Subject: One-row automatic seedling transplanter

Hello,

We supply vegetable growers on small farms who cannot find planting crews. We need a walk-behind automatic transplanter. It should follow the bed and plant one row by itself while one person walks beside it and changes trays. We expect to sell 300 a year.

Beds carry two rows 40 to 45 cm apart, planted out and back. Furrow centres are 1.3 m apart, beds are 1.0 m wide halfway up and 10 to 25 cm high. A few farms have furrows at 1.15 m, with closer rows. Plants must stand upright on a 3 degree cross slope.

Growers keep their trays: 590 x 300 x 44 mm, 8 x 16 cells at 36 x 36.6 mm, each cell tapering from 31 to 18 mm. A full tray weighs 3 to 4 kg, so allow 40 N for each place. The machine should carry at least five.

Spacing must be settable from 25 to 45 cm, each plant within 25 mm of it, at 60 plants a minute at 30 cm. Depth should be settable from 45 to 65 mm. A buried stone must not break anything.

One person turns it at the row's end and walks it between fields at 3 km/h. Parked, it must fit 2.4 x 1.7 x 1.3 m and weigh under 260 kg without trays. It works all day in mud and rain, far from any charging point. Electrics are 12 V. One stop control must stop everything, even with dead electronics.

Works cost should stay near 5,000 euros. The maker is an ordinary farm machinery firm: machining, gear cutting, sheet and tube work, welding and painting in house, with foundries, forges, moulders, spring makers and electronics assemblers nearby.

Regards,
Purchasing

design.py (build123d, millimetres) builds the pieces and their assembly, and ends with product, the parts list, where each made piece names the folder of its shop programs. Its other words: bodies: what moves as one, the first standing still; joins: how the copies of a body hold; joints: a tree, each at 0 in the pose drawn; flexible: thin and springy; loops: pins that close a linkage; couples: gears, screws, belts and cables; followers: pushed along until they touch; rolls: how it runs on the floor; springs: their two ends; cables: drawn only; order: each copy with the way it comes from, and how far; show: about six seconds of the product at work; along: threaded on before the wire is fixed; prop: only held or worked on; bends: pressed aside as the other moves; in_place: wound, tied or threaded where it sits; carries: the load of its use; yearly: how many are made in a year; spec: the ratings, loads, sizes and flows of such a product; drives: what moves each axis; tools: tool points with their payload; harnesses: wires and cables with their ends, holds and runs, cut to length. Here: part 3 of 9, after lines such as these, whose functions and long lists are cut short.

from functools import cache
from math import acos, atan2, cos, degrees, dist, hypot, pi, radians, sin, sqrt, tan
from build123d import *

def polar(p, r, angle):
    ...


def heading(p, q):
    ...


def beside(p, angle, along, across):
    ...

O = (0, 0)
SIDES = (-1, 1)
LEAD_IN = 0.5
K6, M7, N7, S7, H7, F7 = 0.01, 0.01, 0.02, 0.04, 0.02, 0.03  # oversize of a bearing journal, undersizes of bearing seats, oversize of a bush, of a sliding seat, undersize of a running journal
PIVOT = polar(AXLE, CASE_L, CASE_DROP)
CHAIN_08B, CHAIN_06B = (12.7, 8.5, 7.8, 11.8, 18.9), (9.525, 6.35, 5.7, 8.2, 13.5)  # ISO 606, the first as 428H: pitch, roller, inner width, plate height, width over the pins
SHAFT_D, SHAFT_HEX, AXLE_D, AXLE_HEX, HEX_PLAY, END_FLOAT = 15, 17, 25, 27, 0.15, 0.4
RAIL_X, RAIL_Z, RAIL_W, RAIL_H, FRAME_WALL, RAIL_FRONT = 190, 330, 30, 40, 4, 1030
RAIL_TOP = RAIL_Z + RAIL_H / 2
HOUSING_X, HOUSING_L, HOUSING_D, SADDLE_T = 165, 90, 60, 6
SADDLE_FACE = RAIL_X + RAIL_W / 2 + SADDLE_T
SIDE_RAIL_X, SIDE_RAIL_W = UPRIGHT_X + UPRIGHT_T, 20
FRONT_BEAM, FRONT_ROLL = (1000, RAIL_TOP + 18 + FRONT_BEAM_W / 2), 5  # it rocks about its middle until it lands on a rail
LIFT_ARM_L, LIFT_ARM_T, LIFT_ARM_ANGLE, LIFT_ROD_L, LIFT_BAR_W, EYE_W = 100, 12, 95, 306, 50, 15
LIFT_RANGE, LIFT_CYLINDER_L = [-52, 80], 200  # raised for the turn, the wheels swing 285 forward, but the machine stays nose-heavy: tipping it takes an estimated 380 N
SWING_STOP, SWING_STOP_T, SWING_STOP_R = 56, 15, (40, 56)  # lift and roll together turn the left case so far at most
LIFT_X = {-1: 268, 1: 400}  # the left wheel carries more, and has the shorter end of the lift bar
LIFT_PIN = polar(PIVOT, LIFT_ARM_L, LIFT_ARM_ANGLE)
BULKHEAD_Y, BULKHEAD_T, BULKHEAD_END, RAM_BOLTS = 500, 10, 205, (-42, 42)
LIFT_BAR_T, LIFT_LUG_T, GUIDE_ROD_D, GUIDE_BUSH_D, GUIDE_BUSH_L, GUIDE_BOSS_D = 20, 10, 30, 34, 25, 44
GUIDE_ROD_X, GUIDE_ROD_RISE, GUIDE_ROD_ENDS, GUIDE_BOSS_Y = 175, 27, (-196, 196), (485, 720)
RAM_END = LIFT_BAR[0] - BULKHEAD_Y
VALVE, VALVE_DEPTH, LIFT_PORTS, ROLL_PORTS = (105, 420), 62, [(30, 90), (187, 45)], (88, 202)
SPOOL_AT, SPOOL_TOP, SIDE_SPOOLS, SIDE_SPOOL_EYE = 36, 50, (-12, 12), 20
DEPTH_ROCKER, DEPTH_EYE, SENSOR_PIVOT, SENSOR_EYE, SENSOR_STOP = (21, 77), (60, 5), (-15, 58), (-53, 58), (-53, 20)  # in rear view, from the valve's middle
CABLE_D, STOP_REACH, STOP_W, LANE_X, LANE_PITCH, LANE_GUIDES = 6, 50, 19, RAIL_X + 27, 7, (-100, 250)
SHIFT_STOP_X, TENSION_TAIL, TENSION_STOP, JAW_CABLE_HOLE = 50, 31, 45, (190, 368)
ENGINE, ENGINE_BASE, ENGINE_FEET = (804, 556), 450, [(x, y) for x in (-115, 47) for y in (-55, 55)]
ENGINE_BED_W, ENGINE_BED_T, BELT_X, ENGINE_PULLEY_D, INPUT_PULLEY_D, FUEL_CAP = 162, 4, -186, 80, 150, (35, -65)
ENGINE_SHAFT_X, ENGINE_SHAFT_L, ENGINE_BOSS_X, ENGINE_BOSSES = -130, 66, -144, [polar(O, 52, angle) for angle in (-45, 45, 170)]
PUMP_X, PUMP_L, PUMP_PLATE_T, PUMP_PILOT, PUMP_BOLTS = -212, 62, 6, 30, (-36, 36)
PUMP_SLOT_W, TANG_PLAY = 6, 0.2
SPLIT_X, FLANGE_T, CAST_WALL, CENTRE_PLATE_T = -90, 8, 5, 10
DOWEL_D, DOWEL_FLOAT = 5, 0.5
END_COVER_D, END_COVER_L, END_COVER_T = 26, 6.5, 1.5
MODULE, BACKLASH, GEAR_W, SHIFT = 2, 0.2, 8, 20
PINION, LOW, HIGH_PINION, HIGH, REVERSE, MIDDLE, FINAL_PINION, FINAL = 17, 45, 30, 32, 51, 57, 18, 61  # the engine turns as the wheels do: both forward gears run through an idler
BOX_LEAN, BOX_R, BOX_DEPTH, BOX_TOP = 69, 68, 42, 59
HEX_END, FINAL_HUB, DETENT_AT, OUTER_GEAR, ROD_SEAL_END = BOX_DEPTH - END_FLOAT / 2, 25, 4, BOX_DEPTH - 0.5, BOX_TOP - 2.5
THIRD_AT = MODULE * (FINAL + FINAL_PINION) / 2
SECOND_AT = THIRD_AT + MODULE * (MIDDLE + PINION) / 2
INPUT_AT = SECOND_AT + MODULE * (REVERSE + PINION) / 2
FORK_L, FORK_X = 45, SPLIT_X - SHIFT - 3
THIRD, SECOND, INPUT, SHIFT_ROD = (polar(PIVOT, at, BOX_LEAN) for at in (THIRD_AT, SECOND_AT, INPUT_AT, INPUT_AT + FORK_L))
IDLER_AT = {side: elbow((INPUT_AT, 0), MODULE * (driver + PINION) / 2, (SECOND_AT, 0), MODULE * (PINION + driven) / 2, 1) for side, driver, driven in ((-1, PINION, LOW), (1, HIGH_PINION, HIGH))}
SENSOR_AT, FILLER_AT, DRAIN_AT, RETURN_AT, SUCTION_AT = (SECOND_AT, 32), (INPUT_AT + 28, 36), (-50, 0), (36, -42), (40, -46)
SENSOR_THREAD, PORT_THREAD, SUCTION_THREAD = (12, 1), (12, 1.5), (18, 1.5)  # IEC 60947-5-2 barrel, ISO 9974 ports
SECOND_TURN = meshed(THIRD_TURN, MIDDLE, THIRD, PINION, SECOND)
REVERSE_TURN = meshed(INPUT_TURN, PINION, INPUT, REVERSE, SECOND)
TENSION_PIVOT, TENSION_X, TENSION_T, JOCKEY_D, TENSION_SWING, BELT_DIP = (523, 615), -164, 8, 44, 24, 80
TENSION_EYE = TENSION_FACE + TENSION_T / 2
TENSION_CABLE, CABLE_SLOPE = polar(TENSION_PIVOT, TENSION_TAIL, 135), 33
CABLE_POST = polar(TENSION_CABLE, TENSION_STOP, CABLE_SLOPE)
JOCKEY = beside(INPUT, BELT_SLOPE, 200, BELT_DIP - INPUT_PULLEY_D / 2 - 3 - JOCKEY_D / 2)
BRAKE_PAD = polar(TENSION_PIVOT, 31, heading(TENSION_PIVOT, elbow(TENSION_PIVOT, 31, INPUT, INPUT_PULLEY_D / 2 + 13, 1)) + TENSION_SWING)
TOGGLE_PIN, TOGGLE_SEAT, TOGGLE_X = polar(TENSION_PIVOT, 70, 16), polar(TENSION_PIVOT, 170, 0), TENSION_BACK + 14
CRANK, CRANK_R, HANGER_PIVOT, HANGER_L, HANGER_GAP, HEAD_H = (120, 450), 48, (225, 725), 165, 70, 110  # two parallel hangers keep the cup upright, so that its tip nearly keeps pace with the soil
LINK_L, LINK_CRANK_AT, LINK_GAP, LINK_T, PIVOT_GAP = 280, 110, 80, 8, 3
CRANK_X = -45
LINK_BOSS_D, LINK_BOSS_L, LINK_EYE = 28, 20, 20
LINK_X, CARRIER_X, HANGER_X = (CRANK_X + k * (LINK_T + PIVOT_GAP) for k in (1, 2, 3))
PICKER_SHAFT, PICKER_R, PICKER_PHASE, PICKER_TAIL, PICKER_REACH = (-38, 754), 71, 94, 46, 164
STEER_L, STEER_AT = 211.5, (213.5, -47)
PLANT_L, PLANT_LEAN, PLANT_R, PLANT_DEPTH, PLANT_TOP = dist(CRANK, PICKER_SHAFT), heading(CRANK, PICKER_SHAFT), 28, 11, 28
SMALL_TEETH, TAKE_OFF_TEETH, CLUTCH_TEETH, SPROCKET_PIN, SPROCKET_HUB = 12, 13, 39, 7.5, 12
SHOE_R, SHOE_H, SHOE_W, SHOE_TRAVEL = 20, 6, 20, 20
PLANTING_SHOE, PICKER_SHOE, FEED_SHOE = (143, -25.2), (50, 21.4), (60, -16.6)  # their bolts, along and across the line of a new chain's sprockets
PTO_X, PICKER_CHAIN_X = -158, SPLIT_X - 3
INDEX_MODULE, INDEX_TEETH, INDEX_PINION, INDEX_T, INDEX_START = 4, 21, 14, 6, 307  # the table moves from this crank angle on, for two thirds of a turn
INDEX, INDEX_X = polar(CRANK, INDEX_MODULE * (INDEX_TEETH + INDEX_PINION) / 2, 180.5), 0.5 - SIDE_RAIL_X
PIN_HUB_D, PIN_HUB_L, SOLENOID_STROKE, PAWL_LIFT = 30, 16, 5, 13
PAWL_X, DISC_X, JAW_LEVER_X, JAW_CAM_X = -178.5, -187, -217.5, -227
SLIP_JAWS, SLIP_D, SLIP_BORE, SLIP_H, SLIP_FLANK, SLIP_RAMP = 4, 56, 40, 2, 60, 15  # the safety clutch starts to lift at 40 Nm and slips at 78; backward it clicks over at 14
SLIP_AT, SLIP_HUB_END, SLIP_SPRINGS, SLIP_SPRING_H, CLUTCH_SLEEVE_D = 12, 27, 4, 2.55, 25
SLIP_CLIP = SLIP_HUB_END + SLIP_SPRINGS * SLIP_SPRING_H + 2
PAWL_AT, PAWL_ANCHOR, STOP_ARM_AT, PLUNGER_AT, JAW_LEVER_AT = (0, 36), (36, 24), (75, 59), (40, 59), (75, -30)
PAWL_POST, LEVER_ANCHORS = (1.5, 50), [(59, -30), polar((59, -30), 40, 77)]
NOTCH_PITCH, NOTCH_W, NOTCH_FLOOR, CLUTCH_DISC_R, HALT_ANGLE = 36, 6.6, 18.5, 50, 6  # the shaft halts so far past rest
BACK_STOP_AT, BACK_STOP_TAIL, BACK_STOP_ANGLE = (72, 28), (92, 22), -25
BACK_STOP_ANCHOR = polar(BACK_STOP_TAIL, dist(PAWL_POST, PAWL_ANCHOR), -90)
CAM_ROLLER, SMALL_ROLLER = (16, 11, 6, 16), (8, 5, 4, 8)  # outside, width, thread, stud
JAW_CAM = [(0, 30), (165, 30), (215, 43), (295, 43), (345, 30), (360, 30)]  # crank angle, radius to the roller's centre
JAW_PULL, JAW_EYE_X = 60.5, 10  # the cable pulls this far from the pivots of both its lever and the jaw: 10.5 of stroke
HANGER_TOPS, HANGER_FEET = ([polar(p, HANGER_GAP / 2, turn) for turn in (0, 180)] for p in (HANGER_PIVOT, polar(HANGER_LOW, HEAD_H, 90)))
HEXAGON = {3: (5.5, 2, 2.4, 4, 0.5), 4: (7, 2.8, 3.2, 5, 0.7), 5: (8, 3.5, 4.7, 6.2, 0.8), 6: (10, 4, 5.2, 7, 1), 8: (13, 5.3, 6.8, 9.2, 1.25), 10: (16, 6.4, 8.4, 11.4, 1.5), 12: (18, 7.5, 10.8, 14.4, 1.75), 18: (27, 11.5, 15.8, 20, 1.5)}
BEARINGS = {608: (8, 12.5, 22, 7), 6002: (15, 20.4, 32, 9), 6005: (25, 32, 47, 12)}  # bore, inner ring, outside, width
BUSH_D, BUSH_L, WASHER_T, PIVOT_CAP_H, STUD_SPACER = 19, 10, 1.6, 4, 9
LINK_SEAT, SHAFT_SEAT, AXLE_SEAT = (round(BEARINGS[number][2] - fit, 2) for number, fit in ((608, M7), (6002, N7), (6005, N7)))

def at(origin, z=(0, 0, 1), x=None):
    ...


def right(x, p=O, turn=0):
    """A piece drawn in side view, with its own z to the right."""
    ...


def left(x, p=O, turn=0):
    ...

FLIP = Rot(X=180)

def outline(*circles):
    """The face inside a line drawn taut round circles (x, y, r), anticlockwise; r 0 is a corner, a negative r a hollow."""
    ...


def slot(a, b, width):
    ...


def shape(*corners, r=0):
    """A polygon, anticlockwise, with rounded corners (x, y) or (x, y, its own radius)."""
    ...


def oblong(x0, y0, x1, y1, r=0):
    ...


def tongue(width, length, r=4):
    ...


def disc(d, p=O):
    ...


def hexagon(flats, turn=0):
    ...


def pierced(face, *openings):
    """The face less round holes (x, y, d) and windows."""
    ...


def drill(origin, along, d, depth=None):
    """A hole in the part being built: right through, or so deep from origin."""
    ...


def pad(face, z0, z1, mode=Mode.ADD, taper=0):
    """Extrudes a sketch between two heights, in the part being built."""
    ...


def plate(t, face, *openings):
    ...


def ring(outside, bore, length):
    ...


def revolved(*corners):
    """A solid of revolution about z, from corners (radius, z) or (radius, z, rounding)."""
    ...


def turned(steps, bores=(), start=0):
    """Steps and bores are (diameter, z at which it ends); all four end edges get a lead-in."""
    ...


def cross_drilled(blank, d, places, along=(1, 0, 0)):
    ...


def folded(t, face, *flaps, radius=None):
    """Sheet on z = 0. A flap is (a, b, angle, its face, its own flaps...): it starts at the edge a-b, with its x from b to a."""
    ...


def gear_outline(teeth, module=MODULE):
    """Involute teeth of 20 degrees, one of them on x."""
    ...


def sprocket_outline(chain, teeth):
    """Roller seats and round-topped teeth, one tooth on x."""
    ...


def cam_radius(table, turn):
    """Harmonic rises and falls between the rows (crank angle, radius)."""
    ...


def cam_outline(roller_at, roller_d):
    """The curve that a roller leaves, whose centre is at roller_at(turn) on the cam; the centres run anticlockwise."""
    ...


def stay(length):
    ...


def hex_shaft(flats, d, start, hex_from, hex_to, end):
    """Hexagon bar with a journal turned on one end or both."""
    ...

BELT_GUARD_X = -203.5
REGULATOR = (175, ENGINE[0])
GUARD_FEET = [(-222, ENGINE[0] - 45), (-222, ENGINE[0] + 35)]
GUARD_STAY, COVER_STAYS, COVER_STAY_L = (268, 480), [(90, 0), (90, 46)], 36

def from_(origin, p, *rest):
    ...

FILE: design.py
def make_swing_stop():
    """Gusset under the left pivot housing, in rear view from the swing's axis; its nose keeps the roll cylinder off the lift arm's hub and away from dead centre."""
    seat, nose, (root, tip) = 2 - HOUSING_X - HOUSING_L, -LIFT_X[-1] - 2, SWING_STOP_R
    return plate(SWING_STOP_T, shape((-SADDLE_FACE, -HOUSING_D / 2), (seat, -HOUSING_D / 2), (seat, -root, 4), (nose, -root, 2), (nose, -tip, 2), (-SADDLE_FACE, -tip - 4)))


def flange_holes(length, r):
    """Holes round a cast case: those that hold it to the centre plate, those that hold its halves together, and the dowels."""
    y = r + 15
    mounts = [(length * k, side * y) for k in (0, 0.42, 0.84) for side in SIDES]
    return mounts, [(-y, 0), polar((length, 0), y, 60), (length + y, 0), polar((length, 0), y, -60)], [(0.2 * length, y), (0.63 * length, -y)]


BOX_HOLES, PLANT_HOLES = flange_holes(INPUT_AT, BOX_R), flange_holes(PLANT_L, PLANT_R)
CASE_MOUNTS, CASE_SCREWS, CASE_DOWELS = ([beside(PIVOT, BOX_LEAN, *p) for p in box] + [beside(CRANK, PLANT_LEAN, *p) for p in plant] for box, plant in zip(BOX_HOLES, PLANT_HOLES))


def make_centre_plate():
    """The machine's backbone: a cradle for the gearbox and a window for the planting case."""
    face = outline((110, RAIL_TOP, 0), (215, RAIL_TOP, 0), (*PIVOT, 102), (445, RAIL_TOP, 0), (520, RAIL_TOP, 0), (540, 550, -20), (*TOGGLE_SEAT, 18), (*CABLE_POST, 14), (310, 650, 0),
                   *[(*p, 22) for p in HANGER_TOPS], (125, 670, -30), (*PICKER_SHAFT, 55), (*CRANK, 55))
    windows = [slot(PIVOT, polar(PIVOT, 400, BOX_LEAN), 2 * (BOX_R + CAST_WALL + 2)), slot(CRANK, PICKER_SHAFT, 2 * (PLANT_R + CAST_WALL + 2))]
    return plate(CENTRE_PLATE_T, Pos(-PIVOT[0], -PIVOT[1]) * pierced(face, *windows, (205, 560, 60), (225, 660, 70), (*JAW_CABLE_HOLE, 16), *[(*p, 12.2) for p in (*HANGER_TOPS, TENSION_PIVOT)], *[(*p, 6) for p in CASE_MOUNTS], *[(*p, 7.5) for p in CASE_SCREWS]))


def post(length, thread):
    """A pivot post, welded into a plate by its spigot."""
    return turned([(12, 0), (20, length)], [(0, length - 18), (round(thread - HEXAGON[thread][4] + 0.01, 1), length - 13), (thread, length)], -5)


def make_hanger_post():
    return post(HANGER_X - PIVOT_GAP - SPLIT_X - FLANGE_T - CENTRE_PLATE_T, 8)


def make_tension_post():
    return post(SPLIT_X + FLANGE_T - TENSION_X, 8)


def make_stop_arm_post():
    return post(PAWL_X - 0.5 + RAIL_X + RAIL_W / 2, 6)


def make_back_stop_post():
    return post(DISC_X + 0.5 + RAIL_X + RAIL_W / 2, 6)


SOLENOID_SCREWS = [(PLUNGER_AT[0], 108), (PLUNGER_AT[0], 138)]


def make_clutch_bracket():
    """Its flared foot spreads the stop arm's blow, once a plant, along the weld to the rail."""
    foot = [(64, -50, 40), (34, -94, 10), (34, -135, 4), (116, -135, 4), (116, -94, 10), (100, -60, 40)]
    face = shape(*foot, (100, 70, 20), (58, 152, 8), (24, 152, 8), (24, 90, 8), (61, 60, 10))
    return plate(6, face, (*STOP_ARM_AT, 12.2), (*BACK_STOP_AT, 12.2), (*BACK_STOP_ANCHOR, 4), (*JAW_LEVER_AT, 6), (*LEVER_ANCHORS[1], 4), *[(*p, 5.5) for p in SOLENOID_SCREWS])


def make_bulkhead():
    """Takes the lift cylinder's pull; the origin is on the cylinder's axis."""
    x0, foot, valve = SPLIT_X + FLANGE_T + CENTRE_PLATE_T, RAIL_TOP - LIFT_PIN[1], VALVE[1] - LIFT_PIN[1]
    holes = [oblong(-18, -22, 18, 22, 4), (GUIDE_ROD_X, GUIDE_ROD_RISE, GUIDE_BOSS_D + 0.2), *[(x, y, 9) for x in (-16, 16) for y in RAM_BOLTS], *[(VALVE[0] + x, valve, 9) for x in (-22, 22)],
             (VALVE[0], valve, 22), (VALVE[0] + DEPTH_ROCKER[0], valve + DEPTH_ROCKER[1], 12.2)]
    return plate(BULKHEAD_T, shape((x0, foot), (165, foot), (BULKHEAD_END, foot + 40, 10), (BULKHEAD_END, 60, 30), (x0, 60)), *holes, oblong(-45, -125, 50, -70, 15))


def make_guide_bracket():
    """Stands on the rail against the engine bed, and carries the guide rod's front bush."""
    foot = RAIL_TOP - LIFT_PIN[1] - GUIDE_ROD_RISE
    return plate(8, outline((-15, foot, 0), (25, foot, 0), (0, 0, 31), (-30, -85, 15)), (0, 0, GUIDE_BOSS_D + 0.2))


def make_guide_boss():
    return turned([(GUIDE_BOSS_D, GUIDE_BUSH_L)], [(GUIDE_BUSH_D, GUIDE_BUSH_L)])


def make_valve_stop():
    """Seats the sheaths of the raise, lock and depth cables; in side view, from the valve's mounting face."""
    return plate(4, shape((-62, -24, 10), (BULKHEAD_T, -24), (BULKHEAD_T, 24), (-62, 24, 10)), *[(-STOP_REACH, z, 8) for z in SIDE_SPOOLS], (6.5 - SPOOL_AT, DEPTH_EYE[1], 8))


def make_engine_bed():
    w, x0, x1, leg = ENGINE_BED_W / 2 - 2 * ENGINE_BED_T, -240, RAIL_X + RAIL_W / 2 + 5, ENGINE_BASE - RAIL_TOP - 2 * ENGINE_BED_T
    holes = [*[slot((x, y - 5), (x, y + 5), 9) for x, y in ENGINE_FEET], *[(x, y - ENGINE[0], 6) for x, y in GUARD_FEET], *[(REGULATOR[0], y, 6) for y in (-38, 38)]]
    flap = pierced(oblong(0, 0, x1 - x0, leg), *[(x, leg / 2, 44) for x in (125, 325)])
    pin = (-x0, ENGINE_BASE - 2 * ENGINE_BED_T - FRONT_BEAM[1], 12.1)
    return folded(ENGINE_BED_T, pierced(oblong(x0, -w, x1, w), *holes), ((x0, -w), (x1, -w), -90, flap), ((x1, w), (x0, w), -90, pierced(flap, pin)))


def make_belt_guard():
    """In side view about the engine shaft. Its rim is folded in over the belt, its foot outward onto the engine bed; its tail covers the planting chain."""
    foot = ENGINE_BASE - ENGINE[1] + 3
    rim = [(60, foot), (60, 44), (-190, 134), (-432, 134), (-482, 84)]
    face = shape((-60, foot), *rim, (-482, 30, 10), (-578, 0, 8), (-578, -116, 8), (-400, -40, 30), (-60, -40, 20))
    flap = pierced(tongue(110, 30), *[(50 + ENGINE[0] - y, BELT_GUARD_X - x - 1.5, 6.6) for x, y in GUARD_FEET])
    lips = [(polar(a, 4, heading(a, b)), polar(b, 4, heading(b, a)), 90, tongue(dist(a, b) - 8, 32)) for a, b in zip(rim, rim[1:])]
    return folded(1.5, pierced(face, from_(ENGINE, GUARD_STAY, 6.6), (0, 0, 20), *[(*p, 14) for p in ENGINE_BOSSES]), ((-60, foot), (50, foot), -90, flap), *lips)


def make_guard_stay():
    foot = RAIL_TOP - GUARD_STAY[1]
    return plate(6, outline((-10, foot, 0), (10, foot, 0), (0, 0, 10)), (0, 0, 6))


def make_clutch_cover():
    """Shuts in the one-turn clutch, its sprocket and the jaw cam from the left, above and behind; its slot drops over the planting shaft."""
    face = shape((-72, -75, 6), (-9, -75, 4), (-9, 9, 8), (9, 9, 8), (9, -75, 4), (102, -75, 8), (102, 72, 8), (-72, 72))
    return folded(1.5, pierced(face, *[(*p, 6.6) for p in COVER_STAYS]), ((4, 72), (-69, 72), 90, tongue(73, 102, 8)), ((-72, 69), (-72, -55), 90, tongue(124, 102, 8)))


def make_cover_stay():
    return stay(COVER_STAY_L)


def make_cable_stop():
    """Seats the sheath of a control cable."""
    return plate(4, pierced(Pos(-STOP_W / 2, 0) * tongue(STOP_W, STOP_REACH + STOP_W / 2, 9), (0, STOP_REACH, 8)))


def make_shift_stop():
    eye = from_((BULKHEAD_Y, LIFT_PIN[1]), SHIFT_ROD)
    return plate(6, outline((0, 22, 0), (-30, eye[1] - 20, 30), (*eye, 10), (-56, eye[1] - 42, -30), (-20, 28, 6)), (*eye, 8))


def make_cable_post():
    reach = SPLIT_X + FLANGE_T - TENSION_EYE
    return cross_drilled(ring(16, 0, reach + 7), 8, [reach])


def make_cable_guide():
    first = LANE_X - RAIL_X - RAIL_W / 2
    return plate(4, shape((0, -13), (first + 6 * LANE_PITCH + 13, -13, 12), (first + 6 * LANE_PITCH + 13, 13, 12), (0, 13)), slot((first, 0), (first + 6 * LANE_PITCH, 0), 14))


def make_pivot_lug():
    return plate(8, outline((-30, 15, 0), (-30, -15, 0), (0, 0, 13)), (0, 0, 8))


# ---------------------------------------------------------------- engine, gearbox and hydraulics

def make_engine():
    """98 cc four-stroke with a half-speed shaft; the origin is on its foot, under that shaft."""
    height = ENGINE[1] - ENGINE_BASE
    barrel = Pos(-35, 0, height) * Rot(X=-68)
    with BuildPart() as piece:
        pad(pierced(oblong(-130, -70, 62, 70, 10), *[(*p, 9) for p in ENGINE_FEET]), 0, 12)
        extrude(right(-100) * oblong(-85, 10, 85, 195, 35), 132)
        add(left(-100, (0, height)) * revolved(O, (62, 0), (58, 40, 12), (24, 40), (24, 60), (0, 60)))
        add(right(32, (0, height + 18)) * revolved(O, (96, 0), (96, 62, 22), (72, 62), (68, 96, 14), (0, 96)))
        with Locations(right(128, (0, height + 18))), PolarLocations(40, 14):
            Box(22, 6, 6, mode=Mode.SUBTRACT)
        add(barrel * plate(170, oblong(-30, -30, 30, 30, 10)))
        for k in range(6):
            add(barrel * Pos(Z=92 + 9 * k) * plate(3, oblong(-48, -44, 48, 44, 12)))
        for (x0, y0, x1, y1), z0, z1, r in (((-115, -100, 115, 40), 190, 288, 24), ((-115, 50, -15, 165), 185, 272, 14), ((-5, 50, 110, 160), 178, 276, 18)):  # tank, silencer, air cleaner
            with BuildPart(mode=Mode.PRIVATE) as box:
                pad(oblong(x0, y0, x1, y1), z0, z1)
                fillet(box.edges(), r)
            add(box.part)
        pad(disc(40, FUEL_CAP), 278, 342)
        pad(disc(56, FUEL_CAP), 342, 356)
        add(at((112, 66, height + 18), (0, 1, 0)) * turned([(10, 28), (30, 42)], start=-14))  # starter grip, pulled forward
        add(at((-65, 160, 228), (0, 1, 0)) * turned([(20, 30)], [(0, 8), (17, 30)]))  # tail pipe
        drill((-160, 0, height), (1, 0, 0), 18.1, 30)
        for y, z in ENGINE_BOSSES:
            add(right(ENGINE_BOSS_X, (y, z + height)) * ring(16, 0, 46))
            drill((ENGINE_BOSS_X, y, z + height), (1, 0, 0), 6, 14)
    return piece.part


def make_engine_shaft():
    with BuildPart() as piece:
        add(turned([(18, ENGINE_SHAFT_L)], [(0, ENGINE_SHAFT_L - 18), (8, ENGINE_SHAFT_L)]))
        pad(oblong(6, -2.5, 11, 2.5), 34, 64)
    return piece.part


def make_pulley(d, bore):
    """A-section V-pulley of pitch diameter d, its groove on z = 0."""
    r = d / 2
    return revolved((bore / 2, -9), (r + 3, -9), (r + 3, -6.5), (r - 9, -2), (r - 9, 2), (r + 3, 6.5), (r + 3, 9), (r - 14, 9), (r - 16, -2), (17, -2), (16, 24), (bore / 2, 24))


def make_engine_pulley():
    with BuildPart() as piece:
        add(make_pulley(ENGINE_PULLEY_D, 17.97))
        pad(oblong(0, -2.5, 11.2, 2.5), -10, 25, Mode.SUBTRACT)
    return piece.part


def make_belt():
    """As the jockey holds it taut; it lies along x from the input pulley."""
    jockey = polar(O, dist(INPUT, JOCKEY), heading(INPUT, JOCKEY) - heading(INPUT, ENGINE))
    run = outline((0, 0, INPUT_PULLEY_D / 2), (*jockey, -JOCKEY_D / 2 - 3), (dist(INPUT, ENGINE), 0, ENGINE_PULLEY_D / 2))
    with BuildPart() as piece:
        sweep(Plane.XZ * Pos(-INPUT_PULLEY_D / 2, 0) * shape((-3, -6.5), (5, -3.5), (5, 3.5), (-3, 6.5)), run.outer_wire())
    return piece.part


def make_tension_arm():
    """Main clutch: on one side of its dead centre the toggle spring presses the jockey into the belt and follows its stretch; on the other it presses the pad on the input pulley."""
    jockey, brake, pin, tail = (from_(TENSION_PIVOT, p) for p in (JOCKEY, BRAKE_PAD, TOGGLE_PIN, TENSION_CABLE))
    return plate(TENSION_T, outline((*jockey, 13), (*pin, 9), (4, 21, -8), (*tail, 8), (*brake, 11)), (0, 0, 10), (*jockey, 8), (*brake, 6), (*pin, 6), (*tail, 5))


def make_toggle_rod():
    """Guides the toggle spring, which bears on its collar."""
    with BuildPart() as piece:
        pad(disc(18), -4.5, 4.5)
        add(Rot(Y=90) * turned([(8, 12), (17, 15), (8, 135)], start=6))
        Hole(4.03)
    return piece.part


def make_toggle_seat():
    reach = SPLIT_X + FLANGE_T - TOGGLE_X
    return plate(6, outline((reach, -13, 0), (reach, 13, 0), (0, 0, 13)), slot((0, -2), (0, 2), 9))


def make_brake_pad():
    return turned([(20, 22)], [(6.2, 22)])


def dowel_seats(side, length, r, lid):
    """Diameter and places of a half's round dowel holes, and its slots. The dowels are pressed into one half; the lid slips over them with a hole and a slot that points at it."""
    dowels = flange_holes(length, r)[2]
    if not lid:
        return DOWEL_D, dowels, []
    first, second = ((x, side * y) for x, y in dowels)
    return DOWEL_D + H7, dowels[:1], [slot(*(polar(second, end * DOWEL_FLOAT, heading(first, second)) for end in SIDES), DOWEL_D + H7)]


def case_half(side, length, r, depth, top, bosses, lid):
    """One half of a cast case, open toward z = 0. A boss is (x, y, its diameter, bores as (diameter, z at which it ends))."""
    mounts, screws, _ = flange_holes(length, r)
    dowel_d, dowels, dowel_slots = dowel_seats(side, length, r, lid)
    with BuildPart() as room:
        pad(slot(O, (length, 0), 2 * r), 0, depth, taper=2)
        fillet(room.edges().group_by(Axis.Z)[-1], 3)
    with BuildPart() as piece:
        pad(slot(O, (length, 0), 2 * (r + CAST_WALL)), 0, depth + CAST_WALL, taper=2)
        fillet(piece.edges().group_by(Axis.Z)[-1], 7)
        pad(slot(O, (length, 0), 2 * (r + 24)), 0, FLANGE_T)
        pad(slot(O, (length, 0), 2 * (r + CAST_WALL + 1)), FLANGE_T, FLANGE_T + 2)
        for x, y, d, _ in bosses:
            pad(disc(d, (x, side * y)), depth + 1, top, taper=3)
        add(room.part, mode=Mode.SUBTRACT)
        for x, y, _, bores in bosses:
            for d, end in bores:
                pad(disc(d, (x, side * y)), depth - 1, end, Mode.SUBTRACT)
            if bores and bores[0][0] > 30:
                with Locations((x, side * y, depth)):
                    Cone(bores[0][0] / 2 + 2 * LEAD_IN, bores[0][0] / 2, 2 * LEAD_IN, mode=Mode.SUBTRACT)
        for d, places in ((6.6, mounts), (6 if side > 0 else 6.6, screws), (dowel_d, dowels)):
            for x, y in places:
                drill((x, side * y, 0), (0, 0, 1), d, FLANGE_T)
        for face in dowel_slots:
            pad(face, 0, FLANGE_T, Mode.SUBTRACT)
    return piece.part


def seat(x, depth, top=None, bore=SHAFT_SEAT):
    """A boss for a 6002 bearing: blind, or open with a bore for a 15 x 26 seal."""
    return (x, 0, 45, [(bore, depth + 9), (26, top or depth + 9.5)])


def box_bosses(shaft_seat, axle_seat, top=None):
    return [(0, 0, 61, [(axle_seat, BOX_DEPTH + 12), (40, BOX_TOP)]), *[seat(x, BOX_DEPTH, top, shaft_seat) for x in (THIRD_AT, SECOND_AT, INPUT_AT)]]


BASE, LID = False, True
# The left bearings are pressed in and locate the shafts; the right ones float in their seats. The shift rod's seal lies between its bush and a shoulder.
LEFT_GEARBOX = (-1, INPUT_AT, BOX_R, BOX_DEPTH, BOX_TOP, [*box_bosses(SHAFT_SEAT, AXLE_SEAT, BOX_TOP), (INPUT_AT + FORK_L, 0, 28, [(16, BOX_TOP)]), (*IDLER_AT[-1], 30, [(12, BOX_TOP)]),
                                                          *[(*p, 24, [(PORT_THREAD[0], BOX_TOP)]) for p in (FILLER_AT, DRAIN_AT)], (*SUCTION_AT, 32, [(SUCTION_THREAD[0], BOX_TOP)])], BASE)
RIGHT_GEARBOX = (1, INPUT_AT, BOX_R, BOX_DEPTH, BOX_TOP, [*box_bosses(BEARINGS[6002][2] + H7, BEARINGS[6005][2] + H7), (INPUT_AT + FORK_L, 0, 28, [(16, ROD_SEAL_END), (10.5, BOX_TOP)]),
                                                          (*IDLER_AT[1], 30, [(12, BOX_TOP)]), (*SENSOR_AT, 24, [(SENSOR_THREAD[0], BOX_TOP)]), (*RETURN_AT, 24, [(PORT_THREAD[0], BOX_TOP)])], LID)
LEFT_PLANTING_CASE = (-1, PLANT_L, PLANT_R, PLANT_DEPTH, PLANT_TOP, [seat(0, PLANT_DEPTH, PLANT_TOP), seat(PLANT_L, PLANT_DEPTH)], LID)
RIGHT_PLANTING_CASE = (1, PLANT_L, PLANT_R, PLANT_DEPTH, PLANT_TOP, [seat(0, PLANT_DEPTH, PLANT_TOP), seat(PLANT_L, PLANT_DEPTH, PLANT_TOP)], BASE)


def make_left_gearbox():
    return case_half(*LEFT_GEARBOX)


def make_right_gearbox():
    return case_half(*RIGHT_GEARBOX)


def shoe_slot(side):
    x, y = PICKER_SHOE
    return slot((x, side * (y + 1)), (x, side * (y + 1 - SHOE_TRAVEL)), 5.5)


def planting_case(side, *sizes):
    with BuildPart() as piece:
        add(case_half(side, *sizes))
        pad(shoe_slot(side), PLANT_DEPTH - 1, PLANT_TOP, Mode.SUBTRACT)
    return piece.part


def make_left_planting_case():
    return planting_case(*LEFT_PLANTING_CASE)


def make_right_planting_case():
    return planting_case(*RIGHT_PLANTING_CASE)


def gear(teeth, width, length, flats=SHAFT_HEX, bore_turn=0, start=0):
    """A spur gear whose hub spaces it from the next one on its hexagon shaft."""
    with BuildPart() as piece:
        pad(gear_outline(teeth), 0, width)
        pad(disc(flats + 10), start, length)
        pad(hexagon(flats + HEX_PLAY, bore_turn), start, length, Mode.SUBTRACT)
    return piece.part


def make_sliding_gear():
    length = 2 * (OUTER_GEAR - SHIFT)
    with BuildPart() as piece:
        add(gear(PINION, GEAR_W, 29))
        pad(pierced(disc(40), hexagon(SHAFT_HEX + HEX_PLAY)), 29, length - GEAR_W)
        pad(pierced(gear_outline(HIGH_PINION), hexagon(SHAFT_HEX + HEX_PLAY)), length - GEAR_W, length)
    return piece.part


def make_reverse_gear():
    return gear(REVERSE, GEAR_W, 17, bore_turn=SECOND_TURN - REVERSE_TURN)


def make_low_gear():
    return gear(LOW, GEAR_W, SHIFT)


def make_second_pinion():
    return gear(PINION, 14, 32)


def make_high_gear():
    return gear(HIGH, GEAR_W, GEAR_W + 0.3, start=-6)


def make_middle_gear():
    return gear(MIDDLE, 12, 45.3)


def make_final_pinion():
    return gear(FINAL_PINION, 16, 38)


def make_final_gear():
    return gear(FINAL, 14, 2 * FINAL_HUB - 6.5, AXLE_HEX, start=-6.5)


def make_idler():
    return plate(GEAR_W, gear_outline(PINION), (0, 0, 18))


IDLER_SHANK, IDLER_RACE = 12.03, 14


def make_idler_pin():
    return turned([(IDLER_SHANK, 0), (IDLER_RACE, 9), (21, 12)], start=BOX_DEPTH - BOX_TOP)


def make_input_shaft():
    return cross_drilled(hex_shaft(SHAFT_HEX, SHAFT_D, BELT_X - SPLIT_X - 9, -HEX_END, HEX_END, BOX_DEPTH + 9), 5, [BELT_X - SPLIT_X + 17])


def make_second_shaft():
    return cross_drilled(hex_shaft(SHAFT_HEX, SHAFT_D, PTO_X - SPLIT_X - 14, -HEX_END, HEX_END, BOX_DEPTH + 9), 5, [PTO_X - SPLIT_X - SPROCKET_PIN])


def make_third_shaft():
    return hex_shaft(SHAFT_HEX, SHAFT_D, -BOX_DEPTH - 9, -HEX_END, HEX_END, BOX_DEPTH + 9)


def make_end_cover():
    """Shuts the bore through which the press backs the third shaft and its left bearing"""
    with BuildPart() as piece:
        add(turned([(END_COVER_D, END_COVER_L)]))
        drill((0, 0, 0), (0, 0, 1), END_COVER_D - 2 * END_COVER_T, END_COVER_L - END_COVER_T)
    return piece.part


def make_output_sleeve():
    with BuildPart() as piece:
        add(hex_shaft(AXLE_HEX, AXLE_D, -BOX_TOP - 1, -FINAL_HUB - 0.1, FINAL_HUB + 0.1, BOX_TOP + 1))
        pad(hexagon(SHAFT_HEX + HEX_PLAY), -20, 20, Mode.SUBTRACT)
        for side in SIDES:
            drill((0, 0, side * 20), (0, 0, side), 20, 50)
    return piece.part


def make_shift_rod():
    """Its five grooves are the detents of planting gear, neutral, reverse, neutral and travel gear."""
    grooves = [step for k in range(-2, 3) for z in [DETENT_AT - BOX_DEPTH + k * SHIFT / 2] for step in ((9.95, z - 1.25), (8.4, z + 1.25))]
    return cross_drilled(turned([*grooves, (9.95, 96)], start=-72), 4, [-3, 90], (0, 1, 0))


def make_rod_sleeve():
    """Guides the left end of the shift rod and shuts its bore; its head, inside the gearbox, holds two ball plungers."""
    return cross_drilled(turned([(24, 0), (16 + S7, BOX_TOP - BOX_DEPTH), (14, 53)], [(10, 51), (0, 53)], -8.5), 6, [-DETENT_AT], (0, 1, 0))


def make_ball_plunger():
    """The origin is on the shift rod's axis."""
    with BuildPart() as piece:
        pad(disc(6), 5.3, 19.3)
        pad(hexagon(3), 16.3, 19.3, Mode.SUBTRACT)
        with Locations((0, 0, 6.25)):
            Sphere(1.75)
    return piece.part


def make_shift_fork():
    with BuildPart() as piece:
        pad(pierced(shape((-8, -22, 2), (18, -22, 10), (FORK_L + 12, -11, 8), (FORK_L + 12, 11, 8), (18, 22, 10), (-8, 22, 2)), slot((-20, 0), O, 27.6), (FORK_L, 0, 10)), -10, 10)
        drill((FORK_L, 0, 0), (0, 1, 0), 4)
    return piece.part


def make_pump():
    with BuildPart() as piece:
        pad(pierced(outline((0, PUMP_BOLTS[0], 9), (0, 0, 24), (0, PUMP_BOLTS[1], 9), (0, 0, 24)), *[(0, y, 6.6) for y in PUMP_BOLTS]), 0, 10)
        pad(oblong(-26, -26, 26, 26, 6), 10, PUMP_L)
        pad(disc(PUMP_PILOT - 0.05), -4, 0)
        pad(disc(20.1), -4, 20, Mode.SUBTRACT)
    return piece.part


def make_pump_plate():
    return plate(PUMP_PLATE_T, outline((*ENGINE_BOSSES[0], 9), (*ENGINE_BOSSES[1], 9), (0, PUMP_BOLTS[1], 9), (*ENGINE_BOSSES[2], 9), (0, PUMP_BOLTS[0], 9)),
                 (0, 0, PUMP_PILOT + 0.1), *[(*p, 6.6) for p in ENGINE_BOSSES], *[(0, y, 6) for y in PUMP_BOLTS])


def make_pump_pillar():
    """The two in front also keep the slack belt from dragging on the engine pulley."""
    return ring(12, 7, ENGINE_BOSS_X - PUMP_X - PUMP_PLATE_T)


def make_pump_driver():
    """Screwed into the engine shaft's end, where its load tightens it: its tang turns the pump whether the belt clutch is in or out."""
    end, tang = ENGINE_SHAFT_X - ENGINE_SHAFT_L - PUMP_X + 10, PUMP_SLOT_W - TANG_PLAY
    with BuildPart() as piece:
        add(turned([(8, -2), (6.2, 0), (SHAFT_D, end)], start=-14))
        for turn in (0, 180):
            pad(Rot(Z=turn) * oblong(-10, tang / 2, 10, SHAFT_D), end - 8, end, Mode.SUBTRACT)
    return piece.part

def make_pump_rotor():
    with BuildPart() as piece:
        pad(disc(20), 2.5, 20)
        pad(oblong(-8, -PUMP_SLOT_W / 2, 8, PUMP_SLOT_W / 2), 2, 11, Mode.SUBTRACT)
    return piece.part


def make_screw_in(inside, outside, d=12):
    """A plug, sensor or hose adaptor, its hexagon on z = 0."""
    with BuildPart() as piece:
        pad(disc(d), -inside, outside)
        pad(hexagon(d + 5), 0, 6)
    return piece.part


def make_lift_cylinder():
    """Bore 50, rod 30; its front flange is on z = 0."""
    with BuildPart() as piece:
        pad(pierced(oblong(-29, -52, 29, 52, 8), *[(x, y, 8) for x in (-16, 16) for y in RAM_BOLTS]), 0, 16)
        pad(disc(58), 16, LIFT_CYLINDER_L)
        for z, turn in LIFT_PORTS:
            add(Rot(Z=turn) * at((26, 0, z), (1, 0, 0)) * ring(18, 0, 12))  # G1/4 ports
        pad(disc(30.1), 0, LIFT_CYLINDER_L - 12, Mode.SUBTRACT)
    return piece.part


def make_lift_ram():
    """Its clevis pulls the lift bar by a pin, and so takes no bending."""
    with BuildPart() as piece:
        pad(disc(30), LIFT_RANGE[1] + 12 - LIFT_CYLINDER_L, RAM_END - 42)
        extrude(Plane.XZ * shape((-16, RAM_END - 42), (16, RAM_END - 42), (16, RAM_END + 18, 14), (-16, RAM_END + 18, 14)), 20, both=True)
        pad(oblong(-17, -LIFT_BAR_T / 2 - 0.3, 17, LIFT_BAR_T / 2 + 0.3), RAM_END - LIFT_BAR_W / 2 - 2, RAM_END + 20, Mode.SUBTRACT)
        drill((0, 0, RAM_END), (0, 1, 0), 16)
    return piece.part


def make_lift_bar():
    """In plan. The ram's pin has room sideways."""
    w = LIFT_BAR_W / 2
    half = [(-LIFT_X[-1], 15), (-40, w, 200), (GUIDE_ROD_X + 60, w, 200), (LIFT_X[1], 15)]
    with BuildPart() as piece:
        pad(pierced(shape(*[(x, -y, *r) for x, y, *r in half], *half[::-1]), slot((-1, 0), (1, 0), 16.1)), 0, LIFT_BAR_T)
        for side in SIDES:
            drill((side * LIFT_X[side], 0, LIFT_BAR_T / 2), (-side, 0, 0), 12, 16)
            drill((side * LIFT_X[side], 0, LIFT_BAR_T / 2), (-side, 0, 0), 10.2, 22)
    return piece.part


def make_lift_lug():
    foot = -GUIDE_ROD_RISE - LIFT_BAR_T / 2 + 2
    return cross_drilled(plate(LIFT_LUG_T, outline((-40, foot + 6, 6), (40, foot + 6, 6), (0, 0, 27)), (0, 0, GUIDE_ROD_D)), 5, [LIFT_LUG_T / 2], (0, 1, 0))


GUIDE_ROD_PIN = (LIFT_BAR_W + LIFT_LUG_T) / 2


def make_guide_rod():
    """Runs in two bushes far apart, and takes all the twist that unequal wheel loads put on the lift bar; it is pinned in both lugs."""
    return cross_drilled(turned([(GUIDE_ROD_D - 0.05, GUIDE_ROD_ENDS[1])], start=GUIDE_ROD_ENDS[0]), 5, [side * GUIDE_ROD_PIN for side in SIDES], (0, 1, 0))


def make_lift_rod():
    return plate(EYE_W, outline((0, 0, 17), (45, -40, -30), (LIFT_ROD_L - 45, -40, -30), (LIFT_ROD_L, 0, 17), (LIFT_ROD_L - 45, 40, -30), (45, 40, -30)), (0, 0, 16), (LIFT_ROD_L, 0, 16))


def make_roll_cylinder():
    """Bore 32, rod 16, stroke 64; the origin is in its rear eye."""
    with BuildPart() as piece:
        pad(pierced(outline((0, 0, 16), (76, -10, 0), (76, 10, 0)), (0, 0, 16)), -EYE_W / 2, EYE_W / 2)
        add(at((74, 0, 0), (1, 0, 0)) * turned([(40, 142)], [(0, 20), (16.1, 142)]))
        for x in ROLL_PORTS:
            add(at((x, 17, 0), (0, 1, 0)) * ring(16, 0, 11))
    return piece.part


def make_roll_ram():
    with BuildPart() as piece:
        add(at((126, 0, 0), (1, 0, 0)) * ring(16, 0, LIFT_ROD_L - 154))
        pad(pierced(outline((LIFT_ROD_L, 0, 16), (LIFT_ROD_L - 30, 8, 0), (LIFT_ROD_L - 30, -8, 0)), (LIFT_ROD_L, 0, 16)), -EYE_W / 2, EYE_W / 2)
    return piece.part


def make_valve():
    """Depth spool on top, raise and lock spools in its side, check valves in its foot, its mounting face on z = 0."""
    with BuildPart() as piece:
        pad(oblong(-35, -52, 35, 28, 3), 0, VALVE_DEPTH)
        for x in (-22, 22):
            drill((x, 0, 0), (0, 0, 1), 8, 14)
        drill((0, 28, SPOOL_AT), (0, -1, 0), 10.05, 36)
        for y in SIDE_SPOOLS:
            drill((35, y, STOP_REACH), (-1, 0, 0), 10.05, 36)
    return piece.part


def make_valve_spool():
    return cross_drilled(revolved(O, (5, 0), (5, SPOOL_TOP, 4), (0, SPOOL_TOP)), 4, [SPOOL_TOP - 8])


def make_depth_rocker():
    """The depth lever tilts it, and with it the sensor lever and its cable, so that the spool shuts at another height of the skid."""
    x, y = SENSOR_STOP
    face = outline((*DEPTH_EYE, 8), (45, 58, 13), (*DEPTH_ROCKER, 12), (x + 4, 60, 12), (x - 8, y - 4, 0), (x + 8, y - 4, 0), (x + 22, 37, -10), (*SENSOR_PIVOT, 10), (4, 43, -11), (34, 38, -10))
    return plate(6, face, (*DEPTH_ROCKER, 8), (*SENSOR_PIVOT, 6), (*DEPTH_EYE, 5))


def make_sheath_lug():
    return plate(4, Pos(X=-8) * tongue(16, 16, 6), (0, 8, 8))


def make_sensor_lever():
    """The rising skid lifts its eye, and its other end presses the spool in."""
    return plate(6, slot(SENSOR_EYE, (6, SENSOR_PIVOT[1]), 16), (*SENSOR_PIVOT, 8), (*SENSOR_EYE, 5))


def make_regulator():
    with BuildPart() as piece:
        pad(pierced(oblong(-22, -46, 22, 46, 6), (0, -38, 6.6), (0, 38, 6.6)), 0, 4)
        pad(oblong(-22, -28, 22, 28, 2), 4, 24)
        with Locations((0, 0, 28)), GridLocations(8, 1, 5, 1):
            Box(2.5, 52, 8)
    return piece.part


# ---------------------------------------------------------------- planting clutch, cup and picker

CRANK_PIN_X, DISC_PIN_X, CAM_PIN_X = (x - PIN_HUB_L / 2 for x in (CRANK_X, DISC_X, JAW_CAM_X))
INDEX_PIN_X = INDEX_X + INDEX_T + PIN_HUB_L / 2


def make_planting_shaft():
    """It has the bearings' size only in the planting case; its bushes run on the smaller length beyond."""
    pins = [CRANK_PIN_X, PICKER_CHAIN_X + SPROCKET_PIN, DISC_PIN_X, CAM_PIN_X, INDEX_PIN_X]
    return cross_drilled(turned([(SHAFT_D - F7, SPLIT_X - PLANT_TOP - 1), (SHAFT_D + K6, CRANK_X + LINK_T)], start=-SIDE_RAIL_X - SIDE_RAIL_W), 5, pins)


def make_picker_shaft():
    return cross_drilled(turned([(SHAFT_D + K6, CRANK_X + LINK_T)], start=SPLIT_X - PLANT_DEPTH - 9), 5, [CRANK_PIN_X, PICKER_CHAIN_X + SPROCKET_PIN])


def make_pin_hub():
    return cross_drilled(turned([(PIN_HUB_D, PIN_HUB_L)], [(SHAFT_D + 0.05, PIN_HUB_L)]), 5, [PIN_HUB_L / 2])


SHAFT_HOLE = (0, 0, SHAFT_D + 0.4)
BOSS_HOLE = LINK_BOSS_D + 0.2


def slip_jaws():
    """The ring of jaws of the safety clutch, halved by z = 0; each has a steep flank that drives and a ramp on its back."""
    def wedge(turn, side, slope):
        run = side * SLIP_H / tan(radians(slope))
        return Rot(Z=turn) * (Plane.YZ * shape(*[(-run, -SLIP_H), (side * 30, -SLIP_H), (side * 30, SLIP_H), (run, SLIP_H)][::side]))
    with BuildPart() as jaw:
        pad(pierced(disc(SLIP_D), (0, 0, SLIP_BORE)), -SLIP_H / 2 - 0.2, SLIP_H / 2)
        for turn, side, slope in ((0, -1, SLIP_FLANK), (-180 / SLIP_JAWS, 1, SLIP_RAMP)):
            extrude(wedge(turn, side, slope), SLIP_D, dir=(*polar(O, 1, turn), 0), mode=Mode.INTERSECT)
    return [Rot(Z=360 * k / SLIP_JAWS) * jaw.part for k in range(SLIP_JAWS)]


def make_clutch_sleeve():
    d, end = CLUTCH_SLEEVE_D - 0.15, SLIP_CLIP + 4
    jaws = [Pos(Z=SLIP_AT) * jaw for jaw in slip_jaws()]
    with BuildPart() as piece:
        add(turned([(26, 6), (SLIP_D, SLIP_AT - SLIP_H / 2 - 0.2), (d, SLIP_CLIP - 0.1), (23.9, SLIP_CLIP + 1.2), (d, end)], [(BUSH_D, end)]))  # DIN 471 groove
        add(jaws)
    return piece.part


def make_slip_hub():
    """Carries the sprocket; disc springs press its jaws into those of the sleeve, and cushion the pawl's blow."""
    end = SLIP_HUB_END - SLIP_AT
    jaws = [FLIP * jaw for jaw in slip_jaws()]
    with BuildPart() as piece:
        pad(disc(SLIP_D), SLIP_H / 2 + 0.2, PTO_X - 2.5 - PAWL_X - SLIP_AT)
        pad(disc(36), SLIP_H, end)
        Hole(CLUTCH_SLEEVE_D / 2 + 0.05)
        add(jaws)
    return piece.part


def make_slip_spring():
    """As fitted; its inner edge stands on z = 0."""
    return revolved((12.7, 0), (25, SLIP_SPRING_H - 1.25), (25, SLIP_SPRING_H), (12.7, 1.25))


def make_circlip():
    return plate(1.2, disc(31), (0, 0, 23.9), oblong(0, -1.5, 20, 1.5))


def make_clutch_sprocket():
    return plate(5, sprocket_outline(CHAIN_06B, CLUTCH_TEETH), (0, 0, 36.2))


def make_ratchet():
    """The pawl runs down a ramp against the high wall of a notch and drops in; the low wall then keeps the falling cup from running ahead."""
    notch = [(21.8, -NOTCH_W / 2, 0.4), (NOTCH_FLOOR, -NOTCH_W / 2, 0.4), (NOTCH_FLOOR, NOTCH_W / 2, 0.4), (23.8, NOTCH_W / 2, 0.4)]
    return plate(6, shape(*[(*beside(O, NOTCH_PITCH * k, along, across), r) for k in range(360 // NOTCH_PITCH) for along, across, r in notch]), (0, 0, 26.2))


PAWL_BACK = [polar(O, 33, 27), polar(O, 39, 62)]
CLUTCH_STOP = beside(PAWL_AT, PAWL_LIFT, *from_(PAWL_AT, beside(PAWL_BACK[0], heading(*PAWL_BACK), 10, -3)))


def make_clutch_disc():
    """The lifted pawl lands on its stop pin, and so the stop arm halts the shaft; the back stop then drops behind the step in its rim."""
    step = Rot(Z=BACK_STOP_ANGLE + HALT_ANGLE) * oblong(CLUTCH_DISC_R - 4, 0, CLUTCH_DISC_R + 4, 30, 0.5)
    return plate(8, disc(2 * CLUTCH_DISC_R), step, SHAFT_HOLE, (*PAWL_AT, 6), (*PAWL_ANCHOR, 4), (*CLUTCH_STOP, 5.97))


def make_back_stop():
    """Keeps the halted shaft from springing back into the ratchet. Its corners are measured from the planting shaft."""
    nose = [(*polar(O, r, BACK_STOP_ANGLE), 0) for r in (CLUTCH_DISC_R, CLUTCH_DISC_R + 7)]
    return plate(6, outline(*nose, (88, 6, -9), (*BACK_STOP_TAIL, 7), (*BACK_STOP_AT, 10), (27, 6, -30)), (*BACK_STOP_AT, 8), (*BACK_STOP_TAIL, 4))


def make_clutch_pawl():
    """The stop arm catches its tail, which lifts its hook out of the ratchet. Its corners are measured from the planting shaft."""
    hook = [(*polar(O, 27.5, 62), 6), *[(*beside(O, NOTCH_PITCH, along, across), 0.5) for along, across in ((26, 3.1), (NOTCH_FLOOR + 0.3, 3.1), (NOTCH_FLOOR + 0.3, -2.6), (26, -2.9))]]
    face = Pos(-PAWL_AT[0], -PAWL_AT[1]) * shape((-9, 28, 7), *hook, (*PAWL_BACK[0], 4), (*PAWL_BACK[1], 10), (7, 44, 3), (8, 60, 1), (-2, 61, 3), (-9, 42, 8))
    return plate(6, face, (0, 0, 8), from_(PAWL_AT, PAWL_POST, 4))


def make_stop_arm():
    nose, pin = 10 - STOP_ARM_AT[0], PLUNGER_AT[0] - STOP_ARM_AT[0]
    return plate(6, outline((0, 0, 11), (nose, 7, 0), (nose, -5, 0)), (0, 0, 8), slot((pin - 1.5, 0), (pin + 1.5, 0), 5.2))


def make_solenoid():
    """Pull solenoid with its own return spring, in side view about the plunger's pin."""
    foot = -RAIL_X - RAIL_W / 2 - PAWL_X - 3
    with BuildPart() as piece:
        pad(oblong(-18, 36, 18, 92, 3), foot, 17)
        drill((0, 36, 0), (0, 1, 0), 14.1, 35)
        for _, y in SOLENOID_SCREWS:
            drill((0, y - PLUNGER_AT[1], foot), (0, 0, 1), 5, 9)
    return piece.part


def make_plunger():
    with BuildPart() as piece:
        add(at((0, -5, 0), (0, 1, 0)) * turned([(14, 71)]))
        pad(oblong(-8, -6, 8, 12), -3.3, 3.3, Mode.SUBTRACT)
        Hole(2.5)
    return piece.part


def make_jaw_cam():
    return plate(6, cam_outline(lambda turn: polar(O, cam_radius(JAW_CAM, turn), turn - 90), CAM_ROLLER[0]), SHAFT_HOLE)


def make_jaw_lever():
    face = outline((0, 0, 11), (-JAW_LEVER_AT[0], 0, 9), (-26, -26, -15), (0, -JAW_PULL, 8))
    return plate(6, face, (0, 0, 8), (-JAW_LEVER_AT[0], 0, 6), (0, -JAW_PULL, 5), from_(JAW_LEVER_AT, LEVER_ANCHORS[0], 4))


def make_cup_crank():
    return plate(LINK_T, outline((0, 0, 19), (CRANK_R, 0, 12)), SHAFT_HOLE, (CRANK_R, 0, 8))


def make_picker_crank():
    with BuildPart() as piece:
        add(plate(LINK_T, outline((0, 0, 19), (PICKER_R - 14, -11, 0), (PICKER_R + 5, 0, 11), (PICKER_R - 14, 11, 0)), SHAFT_HOLE, (PICKER_R, 0, 8)))
        drill((PICKER_R, 0, LINK_T / 2), (0, 1, 0), 3)
    return piece.part


def make_lower_link():
    return plate(LINK_T, outline((0, 0, 12), (LINK_CRANK_AT, 0, LINK_EYE + 2), (LINK_L, 0, 12), (LINK_CRANK_AT, 0, LINK_EYE + 2)), (0, 0, 8), (LINK_CRANK_AT, 0, BOSS_HOLE), (LINK_L, 0, 8))


def make_upper_link():
    """Its horn steers the picker's tail."""
    return plate(LINK_T, outline((0, 0, 12), (170, -40, -30), (*STEER_AT, 12), (254, -30, -20), (LINK_L, 0, 12)), (0, 0, 8), (*STEER_AT, 8), (LINK_L, 0, 8))


def make_hanger():
    return plate(LINK_T, slot(O, (HANGER_L, 0), 2 * LINK_EYE), *[(x, 0, BOSS_HOLE) for x in (0, HANGER_L)])


def make_link_head():
    """Hangs on both hangers, and carries the front ends of the cup links."""
    w = HANGER_GAP / 2
    face = outline((0, 0, LINK_EYE), (45, 52, -30), (w, HEAD_H, 11), (-w, HEAD_H, 11))
    return plate(LINK_T, face, (0, 0, BOSS_HOLE), (0, LINK_GAP, BOSS_HOLE), *[(side * w, HEAD_H, 8) for side in SIDES])


def make_steering_link():
    return plate(LINK_T, outline((0, 0, 16), (36, -36, -30), (STEER_L - 36, -36, -30), (STEER_L, 0, 16), (STEER_L - 36, 36, -30), (36, 36, -30)), (0, 0, LINK_SEAT), (STEER_L, 0, LINK_SEAT))


CUP_FRAME_T = 4
